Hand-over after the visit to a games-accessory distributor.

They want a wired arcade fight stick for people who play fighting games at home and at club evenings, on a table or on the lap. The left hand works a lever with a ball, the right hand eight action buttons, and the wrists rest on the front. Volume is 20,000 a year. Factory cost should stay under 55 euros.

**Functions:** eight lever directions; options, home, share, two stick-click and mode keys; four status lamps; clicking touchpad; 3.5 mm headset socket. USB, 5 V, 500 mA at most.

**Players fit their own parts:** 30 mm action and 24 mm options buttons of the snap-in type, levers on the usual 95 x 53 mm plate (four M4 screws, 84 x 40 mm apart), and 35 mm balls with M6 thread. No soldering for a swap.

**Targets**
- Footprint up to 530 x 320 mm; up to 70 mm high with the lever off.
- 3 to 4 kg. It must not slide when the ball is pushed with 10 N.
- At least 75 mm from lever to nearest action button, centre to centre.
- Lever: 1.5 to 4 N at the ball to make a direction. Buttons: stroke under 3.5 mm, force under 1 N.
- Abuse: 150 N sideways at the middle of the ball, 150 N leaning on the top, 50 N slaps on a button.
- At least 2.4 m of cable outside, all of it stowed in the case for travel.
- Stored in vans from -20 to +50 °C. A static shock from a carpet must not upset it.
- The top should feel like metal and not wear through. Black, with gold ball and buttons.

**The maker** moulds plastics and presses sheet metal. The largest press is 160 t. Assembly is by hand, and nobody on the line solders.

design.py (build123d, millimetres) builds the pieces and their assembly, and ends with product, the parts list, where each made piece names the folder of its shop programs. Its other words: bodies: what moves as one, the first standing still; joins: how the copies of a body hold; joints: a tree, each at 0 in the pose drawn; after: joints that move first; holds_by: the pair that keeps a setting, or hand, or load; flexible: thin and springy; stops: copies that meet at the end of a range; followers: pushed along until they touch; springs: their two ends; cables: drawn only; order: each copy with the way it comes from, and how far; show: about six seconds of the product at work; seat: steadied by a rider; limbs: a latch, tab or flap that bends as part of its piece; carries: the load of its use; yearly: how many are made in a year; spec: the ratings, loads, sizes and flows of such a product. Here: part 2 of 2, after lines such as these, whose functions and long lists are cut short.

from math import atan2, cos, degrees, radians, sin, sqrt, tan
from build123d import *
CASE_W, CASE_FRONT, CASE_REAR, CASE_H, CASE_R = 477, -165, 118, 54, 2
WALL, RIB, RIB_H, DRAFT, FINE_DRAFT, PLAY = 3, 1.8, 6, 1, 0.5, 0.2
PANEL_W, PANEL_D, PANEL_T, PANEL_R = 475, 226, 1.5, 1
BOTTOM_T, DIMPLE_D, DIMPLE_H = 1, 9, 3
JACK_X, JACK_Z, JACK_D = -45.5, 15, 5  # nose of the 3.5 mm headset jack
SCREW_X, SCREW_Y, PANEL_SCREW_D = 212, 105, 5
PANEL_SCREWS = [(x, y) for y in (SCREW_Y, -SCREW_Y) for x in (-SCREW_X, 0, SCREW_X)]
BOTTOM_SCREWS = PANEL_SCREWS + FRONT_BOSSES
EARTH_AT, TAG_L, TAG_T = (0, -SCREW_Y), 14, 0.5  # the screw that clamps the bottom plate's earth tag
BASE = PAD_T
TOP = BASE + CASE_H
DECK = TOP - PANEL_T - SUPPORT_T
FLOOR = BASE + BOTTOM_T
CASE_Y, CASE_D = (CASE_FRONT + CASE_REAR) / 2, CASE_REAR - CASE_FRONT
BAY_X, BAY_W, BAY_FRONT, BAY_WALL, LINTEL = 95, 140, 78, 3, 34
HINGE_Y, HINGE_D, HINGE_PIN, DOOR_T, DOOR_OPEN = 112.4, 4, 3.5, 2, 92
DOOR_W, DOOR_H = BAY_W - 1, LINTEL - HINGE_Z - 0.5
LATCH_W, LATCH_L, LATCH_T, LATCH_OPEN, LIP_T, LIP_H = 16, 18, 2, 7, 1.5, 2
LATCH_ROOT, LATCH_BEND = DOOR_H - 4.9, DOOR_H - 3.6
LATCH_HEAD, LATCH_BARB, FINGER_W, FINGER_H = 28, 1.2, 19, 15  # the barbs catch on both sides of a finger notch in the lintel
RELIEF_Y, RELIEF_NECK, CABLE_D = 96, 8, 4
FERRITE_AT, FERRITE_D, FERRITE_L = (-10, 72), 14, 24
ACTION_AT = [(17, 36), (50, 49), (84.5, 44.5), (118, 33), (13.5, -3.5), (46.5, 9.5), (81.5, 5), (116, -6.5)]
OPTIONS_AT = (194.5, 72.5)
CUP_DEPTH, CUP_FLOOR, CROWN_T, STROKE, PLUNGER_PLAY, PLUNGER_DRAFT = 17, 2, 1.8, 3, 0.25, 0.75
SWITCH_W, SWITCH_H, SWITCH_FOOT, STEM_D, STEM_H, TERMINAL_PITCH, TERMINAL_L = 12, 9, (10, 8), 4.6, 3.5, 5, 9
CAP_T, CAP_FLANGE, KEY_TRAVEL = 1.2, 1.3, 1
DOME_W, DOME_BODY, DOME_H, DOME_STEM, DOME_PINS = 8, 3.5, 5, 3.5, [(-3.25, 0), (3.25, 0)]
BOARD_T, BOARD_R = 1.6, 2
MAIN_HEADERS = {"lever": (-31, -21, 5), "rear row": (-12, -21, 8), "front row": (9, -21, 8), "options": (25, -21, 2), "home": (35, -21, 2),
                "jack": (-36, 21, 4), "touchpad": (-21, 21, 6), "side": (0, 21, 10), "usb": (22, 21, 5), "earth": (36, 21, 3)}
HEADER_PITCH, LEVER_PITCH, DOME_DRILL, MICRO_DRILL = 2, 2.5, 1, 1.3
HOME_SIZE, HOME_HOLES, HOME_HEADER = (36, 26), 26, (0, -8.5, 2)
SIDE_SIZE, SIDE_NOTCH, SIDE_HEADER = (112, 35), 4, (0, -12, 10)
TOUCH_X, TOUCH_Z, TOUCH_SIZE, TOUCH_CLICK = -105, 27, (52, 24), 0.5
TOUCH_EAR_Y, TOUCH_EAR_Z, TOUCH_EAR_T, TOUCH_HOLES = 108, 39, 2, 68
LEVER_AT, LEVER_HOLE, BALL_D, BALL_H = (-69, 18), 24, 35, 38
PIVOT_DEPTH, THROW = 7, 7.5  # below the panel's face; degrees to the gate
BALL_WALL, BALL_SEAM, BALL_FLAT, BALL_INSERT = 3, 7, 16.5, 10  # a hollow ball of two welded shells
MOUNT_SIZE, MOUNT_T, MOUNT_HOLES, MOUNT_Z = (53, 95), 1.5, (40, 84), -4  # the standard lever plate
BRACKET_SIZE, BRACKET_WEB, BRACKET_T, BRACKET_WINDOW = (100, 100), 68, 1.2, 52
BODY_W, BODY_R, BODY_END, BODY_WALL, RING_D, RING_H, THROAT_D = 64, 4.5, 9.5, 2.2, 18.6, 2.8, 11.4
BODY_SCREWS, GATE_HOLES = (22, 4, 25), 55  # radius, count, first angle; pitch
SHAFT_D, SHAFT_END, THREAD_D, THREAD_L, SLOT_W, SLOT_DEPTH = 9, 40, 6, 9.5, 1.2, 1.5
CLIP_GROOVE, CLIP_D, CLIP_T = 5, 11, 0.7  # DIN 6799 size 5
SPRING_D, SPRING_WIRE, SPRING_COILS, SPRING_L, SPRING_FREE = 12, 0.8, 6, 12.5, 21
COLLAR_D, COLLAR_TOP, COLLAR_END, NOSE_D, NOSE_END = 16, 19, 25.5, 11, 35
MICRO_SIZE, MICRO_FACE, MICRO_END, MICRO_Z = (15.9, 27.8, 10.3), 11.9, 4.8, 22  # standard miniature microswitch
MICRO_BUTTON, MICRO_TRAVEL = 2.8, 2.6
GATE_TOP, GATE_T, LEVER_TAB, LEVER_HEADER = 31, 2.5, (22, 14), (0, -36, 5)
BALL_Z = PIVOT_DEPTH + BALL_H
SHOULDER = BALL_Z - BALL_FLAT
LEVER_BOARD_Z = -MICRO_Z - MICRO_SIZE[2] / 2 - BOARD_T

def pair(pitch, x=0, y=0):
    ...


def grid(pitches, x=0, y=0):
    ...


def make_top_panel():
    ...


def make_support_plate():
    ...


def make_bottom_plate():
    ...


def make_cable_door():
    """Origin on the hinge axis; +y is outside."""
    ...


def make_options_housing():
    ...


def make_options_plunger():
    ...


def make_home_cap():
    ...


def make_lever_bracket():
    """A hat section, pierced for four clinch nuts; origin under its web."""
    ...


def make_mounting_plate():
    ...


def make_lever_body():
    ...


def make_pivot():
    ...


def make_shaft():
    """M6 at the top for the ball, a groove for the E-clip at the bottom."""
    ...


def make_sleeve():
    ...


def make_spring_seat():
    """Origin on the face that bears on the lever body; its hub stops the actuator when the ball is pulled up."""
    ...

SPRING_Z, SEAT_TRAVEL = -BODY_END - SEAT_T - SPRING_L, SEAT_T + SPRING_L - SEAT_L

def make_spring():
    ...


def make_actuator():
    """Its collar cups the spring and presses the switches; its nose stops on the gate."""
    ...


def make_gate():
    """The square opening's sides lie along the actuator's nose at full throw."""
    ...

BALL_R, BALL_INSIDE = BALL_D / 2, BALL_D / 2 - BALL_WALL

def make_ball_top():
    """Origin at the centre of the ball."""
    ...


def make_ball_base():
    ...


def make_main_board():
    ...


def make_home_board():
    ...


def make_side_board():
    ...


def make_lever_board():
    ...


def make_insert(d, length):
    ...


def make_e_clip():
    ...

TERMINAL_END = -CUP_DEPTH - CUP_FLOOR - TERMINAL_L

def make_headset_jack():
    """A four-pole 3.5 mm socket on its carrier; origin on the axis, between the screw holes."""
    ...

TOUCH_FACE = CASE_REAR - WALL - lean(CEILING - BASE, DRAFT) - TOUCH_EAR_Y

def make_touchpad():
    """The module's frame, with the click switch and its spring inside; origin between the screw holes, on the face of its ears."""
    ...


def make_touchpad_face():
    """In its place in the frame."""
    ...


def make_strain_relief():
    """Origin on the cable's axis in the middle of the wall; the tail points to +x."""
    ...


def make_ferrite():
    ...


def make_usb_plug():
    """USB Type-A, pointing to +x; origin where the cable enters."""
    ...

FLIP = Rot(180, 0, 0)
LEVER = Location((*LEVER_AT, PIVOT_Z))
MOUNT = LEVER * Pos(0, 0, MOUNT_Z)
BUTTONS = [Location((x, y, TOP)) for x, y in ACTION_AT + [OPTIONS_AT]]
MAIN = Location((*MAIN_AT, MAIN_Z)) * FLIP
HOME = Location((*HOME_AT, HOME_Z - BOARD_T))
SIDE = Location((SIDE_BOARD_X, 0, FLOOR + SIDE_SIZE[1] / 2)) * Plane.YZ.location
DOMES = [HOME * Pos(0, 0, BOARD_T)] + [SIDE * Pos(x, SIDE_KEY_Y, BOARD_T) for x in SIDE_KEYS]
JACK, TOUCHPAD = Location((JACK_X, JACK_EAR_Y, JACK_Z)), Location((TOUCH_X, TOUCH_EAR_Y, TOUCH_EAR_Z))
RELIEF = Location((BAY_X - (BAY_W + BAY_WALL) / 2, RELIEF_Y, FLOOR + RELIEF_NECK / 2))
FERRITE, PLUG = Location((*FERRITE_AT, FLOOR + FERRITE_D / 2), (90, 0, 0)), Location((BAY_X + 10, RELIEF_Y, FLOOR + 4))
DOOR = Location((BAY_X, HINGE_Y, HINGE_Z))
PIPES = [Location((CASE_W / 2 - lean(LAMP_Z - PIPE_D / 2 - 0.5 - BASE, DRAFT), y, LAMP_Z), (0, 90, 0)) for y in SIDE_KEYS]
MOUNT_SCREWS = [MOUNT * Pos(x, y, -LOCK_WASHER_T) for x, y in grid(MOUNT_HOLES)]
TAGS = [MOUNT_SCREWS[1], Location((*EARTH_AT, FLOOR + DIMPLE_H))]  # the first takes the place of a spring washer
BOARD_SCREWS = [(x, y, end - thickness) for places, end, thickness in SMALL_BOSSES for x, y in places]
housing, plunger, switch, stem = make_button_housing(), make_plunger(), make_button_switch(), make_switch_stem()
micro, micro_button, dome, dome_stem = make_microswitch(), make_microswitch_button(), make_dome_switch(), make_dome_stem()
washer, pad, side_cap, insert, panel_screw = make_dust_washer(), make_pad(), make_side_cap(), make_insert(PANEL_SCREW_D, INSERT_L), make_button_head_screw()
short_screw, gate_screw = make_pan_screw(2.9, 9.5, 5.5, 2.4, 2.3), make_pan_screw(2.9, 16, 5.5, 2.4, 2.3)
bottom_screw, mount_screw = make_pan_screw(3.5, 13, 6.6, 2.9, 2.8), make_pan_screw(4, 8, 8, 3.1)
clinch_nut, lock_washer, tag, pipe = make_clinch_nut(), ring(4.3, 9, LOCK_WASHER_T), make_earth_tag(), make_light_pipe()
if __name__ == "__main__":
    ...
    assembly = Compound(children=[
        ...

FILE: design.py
        Location((0, 0, TOP - PANEL_T)) * make_top_panel(),  # Top panel-1
        Location((0, 0, DECK)) * make_support_plate(),  # Support plate-1
        Location((0, CASE_Y, BASE)) * make_bottom_plate(),  # Bottom plate-1
        *[Location((x, y, 0)) * pad for x, y in pair(SCREW_X, 0, CASE_Y)],  # Pad
        DOOR * make_cable_door(),  # Cable door-1
        *[Location((x, y, DECK)) * insert for x, y in PANEL_SCREWS],  # Panel insert

        *[Location((x, y, TOP)) * panel_screw for x, y in PANEL_SCREWS],  # Panel screw
        *[Location((x, y, BASE + DIMPLE_H)) * FLIP * bottom_screw for x, y in BOTTOM_SCREWS],  # Bottom screw
        MOUNT * Pos(0, 0, MOUNT_T) * make_lever_bracket(),  # Lever bracket-1
        *[MOUNT * Pos(x, y, MOUNT_T + BRACKET_T) * clinch_nut for x, y in grid(MOUNT_HOLES)],  # Clinch nut
        MOUNT * make_mounting_plate(),  # Mounting plate-1
        *[place * lock_washer for place in MOUNT_SCREWS if place is not TAGS[0]],  # Spring washer
        *[place * tag for place in TAGS],  # Earth tag
        *[place * FLIP * mount_screw for place in MOUNT_SCREWS],  # Mounting screw
        LEVER * make_lever_body(),  # Lever body-1
        *[MOUNT * Pos(0, 0, MOUNT_T) * place * short_screw for place in PolarLocations(*BODY_SCREWS)],  # Body screw
        LEVER * make_pivot(),  # Pivot-1
        LEVER * make_shaft(),  # Shaft-1
        LEVER * make_sleeve(),  # Sleeve-1
        *[LEVER * Pos(0, 0, z) * washer for z in (PIVOT_DEPTH, RING_H)],  # Dust washer
        LEVER * Pos(0, 0, -BODY_END) * make_spring_seat(),  # Spring seat-1
        LEVER * Pos(0, 0, SPRING_Z) * make_spring(),  # Lever spring-1
        LEVER * make_actuator(),  # Actuator-1
        LEVER * Pos(0, 0, -NOSE_END - CLIP_T) * make_e_clip(),  # E-clip-1
        LEVER * Pos(0, 0, BALL_Z) * make_ball_top(),  # Ball top-1
        LEVER * Pos(0, 0, BALL_Z) * make_ball_base(),  # Ball base-1
        LEVER * Pos(0, 0, SHOULDER) * FLIP * make_insert(THREAD_D, BALL_INSERT),  # Ball insert-1
        LEVER * Pos(0, 0, LEVER_BOARD_Z) * make_lever_board(),  # Lever board-1
        *[LEVER * Rot(0, 0, 90 * i) * micro for i in range(4)],  # Microswitch
        *[LEVER * Rot(0, 0, 90 * i) * micro_button for i in range(4)],  # Microswitch button
        LEVER * make_gate(),  # Gate-1
        *[LEVER * Pos(x, y, -GATE_TOP - GATE_T) * FLIP * gate_screw for x, y in grid((GATE_HOLES, GATE_HOLES))],  # Gate screw
        *[place * housing for place in BUTTONS[:-1]],  # Button housing
        *[place * plunger for place in BUTTONS[:-1]],  # Plunger
        BUTTONS[-1] * make_options_housing(),  # Options housing-1
        BUTTONS[-1] * make_options_plunger(),  # Options plunger-1
        *[place * switch for place in BUTTONS],  # Button switch
        *[place * stem for place in BUTTONS],  # Switch stem
        DOMES[0] * Pos(0, 0, DOME_H + CAP_T) * make_home_cap(),  # Home cap-1
        *[place * Pos(0, 0, DOME_H + CAP_T) * side_cap for place in DOMES[1:]],  # Side cap
        *[place * dome for place in DOMES],  # Dome switch
        *[place * dome_stem for place in DOMES],  # Dome stem
        *[place * pipe for place in PIPES],  # Light pipe
        MAIN * make_main_board(),  # Main board-1
        HOME * make_home_board(),  # Home board-1
        SIDE * make_side_board(),  # Side board-1
        JACK * make_headset_jack(),  # Headset jack-1
        TOUCHPAD * make_touchpad(),  # Touchpad-1
        TOUCHPAD * make_touchpad_face(),  # Touchpad face-1
        *[Location(at) * FLIP * short_screw for at in BOARD_SCREWS],  # Board screw
        RELIEF * make_strain_relief(),  # Strain relief-1
        FERRITE * make_ferrite(),  # Ferrite-1
        PLUG * make_usb_plug(),  # USB plug-1
    ])


# ---------------------------------------------------------------- product

def copies(name, count, first=1):
    return [f"{name}-{i}" for i in range(first, first + count)]


def made(name, material, finish):
    return name, {"folder": name.lower().replace(" ", "_"), "material": material, "finish": finish}


def unit(name, material, finish, grams):
    return {"bought": name, "material": material, "finish": finish, "grams": grams}


def point(place, x=0, y=0, z=0):
    return [round(v, 2) for v in (place * Pos(x, y, z)).position]


def slide(name, place, way, travel):
    return {"name": name, "type": "slide", "on": "frame", "moves": name, "at": point(place), "axis": way, "range": [0, travel]}


def put(names, way, travel=60):
    return {"put": names if isinstance(names, list) else [names], "from": way, "travel": travel}


def cable(d, colour, *stations):
    return {"d": d, "finish": f"{colour} plastic", "through": [["frame", list(at), list(way)] for at, way in stations]}


def pins(place, header, z=0, pitch=HEADER_PITCH):
    x, y, count = header
    return [point(place, x + (i - (count - 1) / 2) * pitch, y, z) for i in range(count)]


def loom(starts, way, name, *route, first=0):
    """Wires side by side, from starts by way of route (x, y, course) to a header of the main board."""
    ends = pins(MAIN, MAIN_HEADERS[name], BOARD_T)[first:]
    return [cable(WIRE_D, colour, (start, way), *[((x, y, LOOM_Z + WIRE_D * i), course) for x, y, course in route],
                  ((end[0], end[1], end[2] - 10), Z), (end, Z))
            for i, (start, end, colour) in enumerate(zip(starts, ends, 2 * ("red", "black", "yellow", "green", "blue")))]


X, Y, Z, BACK_X, BACK_Y, BELOW = [1, 0, 0], [0, 1, 0], [0, 0, 1], [-1, 0, 0], [0, -1, 0], [0, 0, -1]
BLACK, GOLD, WHITE, STEEL = "black plastic", "gold", "white plastic", "galvanised steel DX51D"
MICRO, KEY_SWITCH, DOME = "miniature microswitch 5 V 0.1 A, 1 N", "arcade button switch 5 V 0.1 A, 0.6 N", "silicone dome key switch 8 x 8, 12 V 50 mA"
TOUCH = "touchpad module 52 x 24 with click switch, I2C, 3.3 V"
HOUSINGS, PLUNGERS = copies("Button housing", 8) + ["Options housing-1"], copies("Plunger", 8) + ["Options plunger-1"]
CAPS = ["Home cap-1"] + copies("Side cap", 4)
WIRE_D, LOOM_Z = 1.3, 12

wires = [  # push-on terminals, plugs and ties are left undrawn
    *[wire for i, (place, (x, y)) in enumerate(zip(BUTTONS, ACTION_AT + [OPTIONS_AT]))
      for wire in loom([point(place, dx, 0, TERMINAL_END) for dx, _ in pair(TERMINAL_PITCH)], BELOW, ("rear row", "front row", "options")[i // 4],
                       (x, y - 15, BACK_Y), (x, -36, BACK_Y), first=2 * (i % 4))],
    *loom(pins(LEVER * Pos(0, -7), LEVER_HEADER, LEVER_BOARD_Z + BOARD_T + 3, LEVER_PITCH), BACK_Y, "lever", (-45, -50, X), (15, -54, X)),
    *loom(pins(HOME, HOME_HEADER), BELOW, "home", (-196, 45, BACK_Y), (-170, -40, BACK_Y), (-100, -72, X), (80, -70, X)),
    *loom(pins(SIDE, SIDE_HEADER), BACK_X, "side", (200, -25, BACK_Y), (170, -60, BACK_X), (85, -78, BACK_X)),
    *loom(pins(JACK, (0, 7, 4), -1), Y, "jack", (JACK_X, -118, Y), (-20, -92, X), (15, -92, X)),
    *loom(pins(TOUCHPAD, (0, TOUCH_FACE - 5, 6), TOUCH_Z - TOUCH_EAR_Z), BACK_Y, "touchpad", (-125, 60, BACK_Y), (-125, -30, BACK_Y), (-80, -82, X), (25, -84, X)),
    *loom([point(TAGS[0], TAG_L)], [1, 0, -1], "earth", (-22, -40, BACK_Y), (10, -64, X), (85, -86, X)),
    *loom([point(TAGS[1], TAG_L, 0, TAG_T)], X, "earth", (40, -108, X), (85, -104, X), first=2),
]
stowed = [((BAY_X + dx, RELIEF_Y + dy, FLOOR + 7 + 4.5 * turn + dz), way) for turn in range(3)
          for dx, dy, dz, way in ((0, 10, 0, X), (55, 0, 1, BACK_Y), (0, -10, 2.5, BACK_X), (-50, 0, 4, Y))]
usb_x, usb_y, usb_z = point(MAIN, *MAIN_HEADERS["usb"][:2], BOARD_T)

usb = cable(CABLE_D, "black", ((usb_x, usb_y, usb_z), BELOW), ((usb_x - 15, usb_y + 22, FLOOR + 4), BACK_X), ((FERRITE_AT[0], -35, FLOOR + 4), Y),
            (point(FERRITE, 0, 0, FERRITE_L / 2), Y), (point(FERRITE, 0, 0, -FERRITE_L / 2), Y), (point(RELIEF, -6), X), (point(RELIEF, 20), X),
            *stowed, (point(PLUG), X))

product = {
    "name": "Arcade fight stick",
    "yearly": 20000,
    "pieces": {
        **dict(made(name, "ABS", BLACK) for name in ("Shell", "Cable door", "Sleeve", "Dust washer", "Home cap", "Side cap")),
        # The gold is a vacuum film of aluminium under tinted lacquer
        **dict(made(name, "ABS", GOLD) for name in ("Ball top", "Ball base", "Button housing", "Plunger", "Options housing", "Options plunger")),
        **dict(made(name, STEEL, "zinc steel") for name in ("Support plate", "Lever bracket", "Mounting plate")),
        **dict(made(name, "acetal (POM)", WHITE) for name in ("Pivot", "Spring seat", "Actuator", "Gate")),
        **dict(made(name, "FR4", "green plastic") for name in ("Main board", "Home board", "Side board", "Lever board")),
        **dict([made("Top panel", "aluminium 5052-H32", "black paint"), made("Bottom plate", "steel DC01", "black paint"),  # dyed anodic film; powder coat
                made("Pad", "foam", "black rubber"), made("Lever body", "PA6-GF30", BLACK), made("Lever spring", "spring steel", "steel")]),
        "Shaft": {"folder": "shaft", "material": "free-cutting steel 11SMnPb30", "finish": "nickel"},
        "Panel screw": {"bought": "ISO7380 M5x10", "finish": "nickel"},
        "Panel insert": {"bought": "INSERT M5x8"},
        "Ball insert": {"bought": "INSERT M6x10"},
        "Bottom screw": {"bought": "TAPPING 3.5x13"},
        "Board screw": {"bought": "TAPPING 2.9x9.5"},
        "Body screw": {"bought": "TAPPING 2.9x9.5"},
        "Gate screw": {"bought": "TAPPING 2.9x16"},
        "Clinch nut": {"bought": "CLINCH M4"},
        "Spring washer": {"bought": "DIN137 M4"},
        "Mounting screw": {"bought": "ISO7045 M4x8"},
        "E-clip": {"bought": "DIN6799 5", "flexible": True},
        "Microswitch": unit(MICRO, "PBT-GF30", BLACK, 6),
        "Microswitch button": unit(MICRO, "acetal (POM)", "red plastic", 0.1),
        "Button switch": unit(KEY_SWITCH, "PA6", BLACK, 2),
        "Switch stem": unit(KEY_SWITCH, "acetal (POM)", WHITE, 0.2),
        "Dome switch": unit(DOME, "PA6", BLACK, 0.3),
        "Dome stem": unit(DOME, "silicone", "grey plastic", 0.05),
        "Headset jack": unit("headset jack module 3.5 mm, four poles", "PA6", BLACK, 3),
        "Touchpad": unit(TOUCH, "ABS", BLACK, 8),
        "Touchpad face": unit(TOUCH, "ABS", BLACK, 4),
        "Light pipe": unit("panel light pipe 3 x 7.5", "PC", "clear", 0.1),
        "Earth tag": unit("toothed earth tag M4, tinned", "phosphor bronze", "tin", 0.4),
        # Relief, ferrite and plug come moulded on the bought cable; the stowed plug lies loose at its end
        "Strain relief": unit("strain relief bush, bore 4", "PVC", BLACK, 2),
        "Ferrite": unit("ferrite sleeve 14 x 24, bore 4", "ferrite", BLACK, 14),
        "USB plug": unit("USB Type-A plug of the 3 m cable, 5 V", "PVC", BLACK, 8),
    },
    "bodies": {
        "frame": ["Shell-1"],  # with the two dust washers, which lie loose and slide about with the sleeve
        # Pivot, sleeve and actuator are free to spin on the shaft
        "lever": ["Shaft-1", "Pivot-1", "Sleeve-1", "Actuator-1", "E-clip-1", "Ball top-1", "Ball base-1", "Ball insert-1"],
        "seat": ["Spring seat-1"],
        "door": ["Cable door-1"],
        "touchpad": ["Touchpad face-1"],
        **{f"microswitch {i}": [f"Microswitch button-{i}"] for i in range(1, 5)},
        **{f"button {i}": [name] for i, name in enumerate(PLUNGERS, 1)},
        **{f"stem {i}": [f"Switch stem-{i}"] for i in range(1, 10)},
        **{f"key {i}": [name] for i, name in enumerate(CAPS, 1)},
        **{f"dome {i}": [f"Dome stem-{i}"] for i in range(1, 6)},
    },
    "joins": [
        ["Lever bracket-1", "Support plate-1", "weld"],  # spot welds
        *[[name, "Lever bracket-1", "press"] for name in copies("Clinch nut", 4)],  # self-clinched from above: the screws draw them into the sheet
        *[[name, "Shell-1", "glue"] for name in copies("Light pipe", 4)],
        ["Ball top-1", "Ball base-1", "weld"],  # spin weld, drawn without its melt allowance
        ["Ball insert-1", "Shaft-1", "glue"],  # removable thread locker
        ["Ball base-1", "Ball insert-1", "overmould"],
        *[[name, "Shell-1", "press"] for name in copies("Panel insert", 6)],  # knurled, and melted in with a hot tip
        *[[name, "Bottom plate-1", "glue"] for name in copies("Pad", 2)],  # self-adhesive
        *[[name, "Top panel-1", "snap"] for name in HOUSINGS],
        *[[plunger, name, "snap"] for plunger, name in zip(PLUNGERS, HOUSINGS)],  # the hooks click in, then slide in their slots
        *[[f"Button switch-{i}", name, "snap"] for i, name in enumerate(HOUSINGS, 1)],
        *[[name, "Lever board-1", "solder"] for name in copies("Microswitch", 4)],
        *[[f"Dome switch-{i}", "Side board-1" if i > 1 else "Home board-1", "solder"] for i in range(1, 6)],
    ],
    "joints": [
        {"name": "stick", "type": "ball", "on": "frame", "moves": "lever", "at": point(LEVER), "axis": Z, "range": [-THROW, THROW]},
        {"name": "seat", "type": "slide", "on": "lever", "moves": "seat", "at": point(LEVER), "axis": BELOW, "range": [0, SEAT_TRAVEL]},
        {"name": "door", "type": "hinge", "on": "frame", "moves": "door", "at": point(DOOR), "axis": BACK_X, "range": [0, DOOR_OPEN], "after": {"latch": LATCH_OPEN},
         "holds_by": ["Cable door-1", "Shell-1"]},  # the barb holds it shut; unlatched, it swings freely
        *[slide(f"microswitch {i}", LEVER * Pos(0, 0, -MICRO_Z), way, MICRO_TRAVEL) for i, way in enumerate((X, Y, BACK_X, BACK_Y), 1)],
        *[slide(f"{body} {i}", place, BELOW, travel) for i, place in enumerate(BUTTONS, 1) for body, travel in (("button", STROKE), ("stem", STEM_H))],
        slide("touchpad", TOUCHPAD * Pos(0, TOUCH_FACE, TOUCH_Z - TOUCH_EAR_Z), BACK_Y, TOUCH_CLICK),
        *[slide(f"{body} {i}", place, BACK_X if i > 1 else BELOW, KEY_TRAVEL) for i, place in enumerate(DOMES, 1) for body in ("key", "dome")],
    ],
    # Both arms of the latch bend
    "limbs": [{"name": "latch", "of": "Cable door-1", "box": [[-LATCH_HEAD / 2 - 1, -LATCH_L - 1, LATCH_BEND], [LATCH_HEAD / 2 + 1, 2 * WALL, DOOR_H + 3]],
               "at": point(DOOR, 0, LATCH_T / 2 - LATCH_L, LATCH_BEND), "axis": BACK_X, "range": [0, LATCH_OPEN]}],
    "stops": [
        *[{"joint": f"stick.{way}", "at": at, "between": ["Actuator-1", "Gate-1"]} for way in ("tilt", "lean") for at in (-THROW, THROW)],
        {"joint": "seat", "at": SEAT_TRAVEL, "between": ["Spring seat-1", "Actuator-1"]},
        {"joint": "door", "at": 0, "between": ["Cable door-1", "Shell-1"]},
        {"joint": "door", "at": DOOR_OPEN, "between": ["Cable door-1", "Bottom plate-1"]},
        *[{"joint": f"button {i}", "at": at, "between": [plunger, HOUSINGS[i - 1]]} for i, plunger in enumerate(PLUNGERS, 1) for at in (0, STROKE)],
        {"joint": "touchpad", "at": TOUCH_CLICK, "between": ["Touchpad face-1", "Touchpad-1"]},
        *[{"joint": f"stem {i}", "at": STEM_H, "between": [f"Switch stem-{i}", f"Button switch-{i}"]} for i in range(1, 10)],
        *[{"joint": f"key {i}", "at": 0, "between": [cap, "Shell-1"]} for i, cap in enumerate(CAPS, 1)],
        *[{"joint": f"dome {i}", "at": KEY_TRAVEL, "between": [f"Dome stem-{i}", f"Dome switch-{i}"]} for i in range(1, 6)],
    ],
    "followers": [
        {"joint": "seat", "between": ["Spring seat-1", "Lever body-1"], "toward": -1},
        *[{"joint": f"microswitch {i}", "between": [f"Microswitch button-{i}", "Actuator-1"], "toward": -1} for i in range(1, 5)],
        *[{"joint": f"stem {i}", "between": [f"Switch stem-{i}", name], "toward": -1} for i, name in enumerate(PLUNGERS, 1)],
        *[{"joint": f"dome {i}", "between": [f"Dome stem-{i}", name], "toward": -1} for i, name in enumerate(CAPS, 1)],
    ],
    "springs": [{"copy": "Lever spring-1", "from": ["lever", point(LEVER, 0, 0, SPRING_Z)], "to": ["seat", point(LEVER, 0, 0, SPRING_Z + SPRING_L)]}],
    "cables": [*wires, usb],
    "order": [
        {"group": "ball", "steps": [{"put": ["Ball insert-1"]}, put("Ball base-1", Z), put("Ball top-1", Z)]},  # the base is moulded round the insert
        {"group": "switches", "steps": [{"put": ["Lever board-1"]}, *[put([f"Microswitch-{i}", f"Microswitch button-{i}"], Z) for i in range(1, 5)]]},
        {"group": "lever", "steps": [  # silicone grease goes on the socket, the shaft's stem and the seat's face
            {"put": ["Lever body-1"]}, put("Mounting plate-1", Z), put(copies("Body screw", 4), Z), put("Pivot-1", Z), put("Shaft-1", Z),
            put("Spring seat-1", BELOW), put("Lever spring-1", BELOW), put("Actuator-1", BELOW), put("E-clip-1", BACK_X),
            put("@switches", BELOW), put("Gate-1", BELOW), put(copies("Gate screw", 4), BELOW), put("Dust washer-2", Z)]},
        {"group": "bracket", "steps": [{"put": ["Lever bracket-1"]}, put(copies("Clinch nut", 4), Z)]},
        *[{"group": f"whole button {i}", "steps": [{"put": [name]}, put([f"Button switch-{i}", f"Switch stem-{i}"], Z), put(PLUNGERS[i - 1], Z)]}
          for i, name in enumerate(HOUSINGS, 1)],
        {"group": "panel", "steps": [
            {"put": ["Support plate-1"]}, put("@bracket", BELOW), put("Top panel-1", Z), *[put(f"@whole button {i}", Z) for i in range(1, 10)],
            put("@lever", BELOW, 80), put([*copies("Spring washer", 3), "Earth tag-1"], BELOW), put(copies("Mounting screw", 4), BELOW)]},
        {"group": "home", "steps": [{"put": ["Home board-1"]}, put(["Dome switch-1", "Dome stem-1"], Z)]},
        {"group": "side", "steps": [{"put": ["Side board-1"]}, *[put([f"Dome switch-{i}", f"Dome stem-{i}"], X) for i in range(2, 6)]]},
        {"put": ["Shell-1"]}, put(copies("Panel insert", 6), Z), put(copies("Light pipe", 4), X),
        put("Home cap-1", BELOW, 70), put("@home", BELOW), put("Main board-1", BELOW),
        {"put": ["Headset jack-1"], "path": [[0, 6, 0], [0, 0, -40]]},
        {"put": ["Touchpad-1", "Touchpad face-1"], "path": [[0, -6, 0], [0, 0, -60]]},
        put(copies("Board screw", len(BOARD_SCREWS)), BELOW),
        put("@panel", Z, 70), put(copies("Panel screw", 6), Z),
        put("Sleeve-1", Z), put("Dust washer-1", Z), put("@ball", Z),
        # With the case upside down, these drop into slots that the bottom plate closes
        {"put": CAPS[1:], "path": [[-8, 0, 0], [0, 0, -50]]}, put("@side", BELOW),
        put(["Strain relief-1", "Ferrite-1", "USB plug-1"], BELOW), put("Cable door-1", BELOW), put("Earth tag-2", BELOW),
        put("Bottom plate-1", BELOW), put(copies("Bottom screw", len(BOTTOM_SCREWS)), BELOW), put(copies("Pad", 2), BELOW),
    ],
    "show": [
        {"light": True, "seconds": 0.3},
        {"move": {"stick.tilt": THROW}, "seconds": 0.6},
        {"move": {"stick.tilt": THROW - 0.5, "stick.lean": THROW - 0.5}, "seconds": 0.5},
        {"move": {"stick.tilt": 0, "stick.lean": THROW, "button 1": STROKE}, "seconds": 0.5},
        {"move": {"stick.lean": 0, "button 1": 0, "button 2": STROKE, "button 6": STROKE}, "seconds": 0.6},
        {"move": {"stick.lean": -THROW, "button 2": 0, "button 6": 0, "button 3": STROKE, "button 7": STROKE}, "seconds": 0.6},
        {"move": {"stick.tilt": -THROW, "stick.lean": 0, "button 3": 0, "button 7": 0, "button 4": STROKE, "button 8": STROKE}, "seconds": 0.7},
        {"move": {"stick.tilt": 0, "button 4": 0, "button 8": 0, "button 5": STROKE}, "seconds": 0.6},
        {"move": {"button 5": 0, "button 9": STROKE}, "seconds": 0.6},
        {"move": {"button 9": 0, "key 1": KEY_TRAVEL}, "seconds": 0.6},
        {"move": {"key 1": 0, "touchpad": TOUCH_CLICK}, "seconds": 0.3},
        {"move": {"touchpad": 0}, "seconds": 0.2},
    ],
    "carries": [{"on": ["Top panel-1"], "newtons": 150}],
    "spec": {"volts": 5, "watts": 0.5, "size": [CASE_W, CASE_D, TOP + BALL_H + BALL_R], "grams": 3470,  # the watts are one USB unit load, 100 mA
             "loads": [{"on": "Ball top-1", "newtons": 150, "way": X}],
             "work": [{"drive": "button 1", "by": "finger", "out": "stem 1", "travel": STROKE, "newtons": 0.6}]},
}
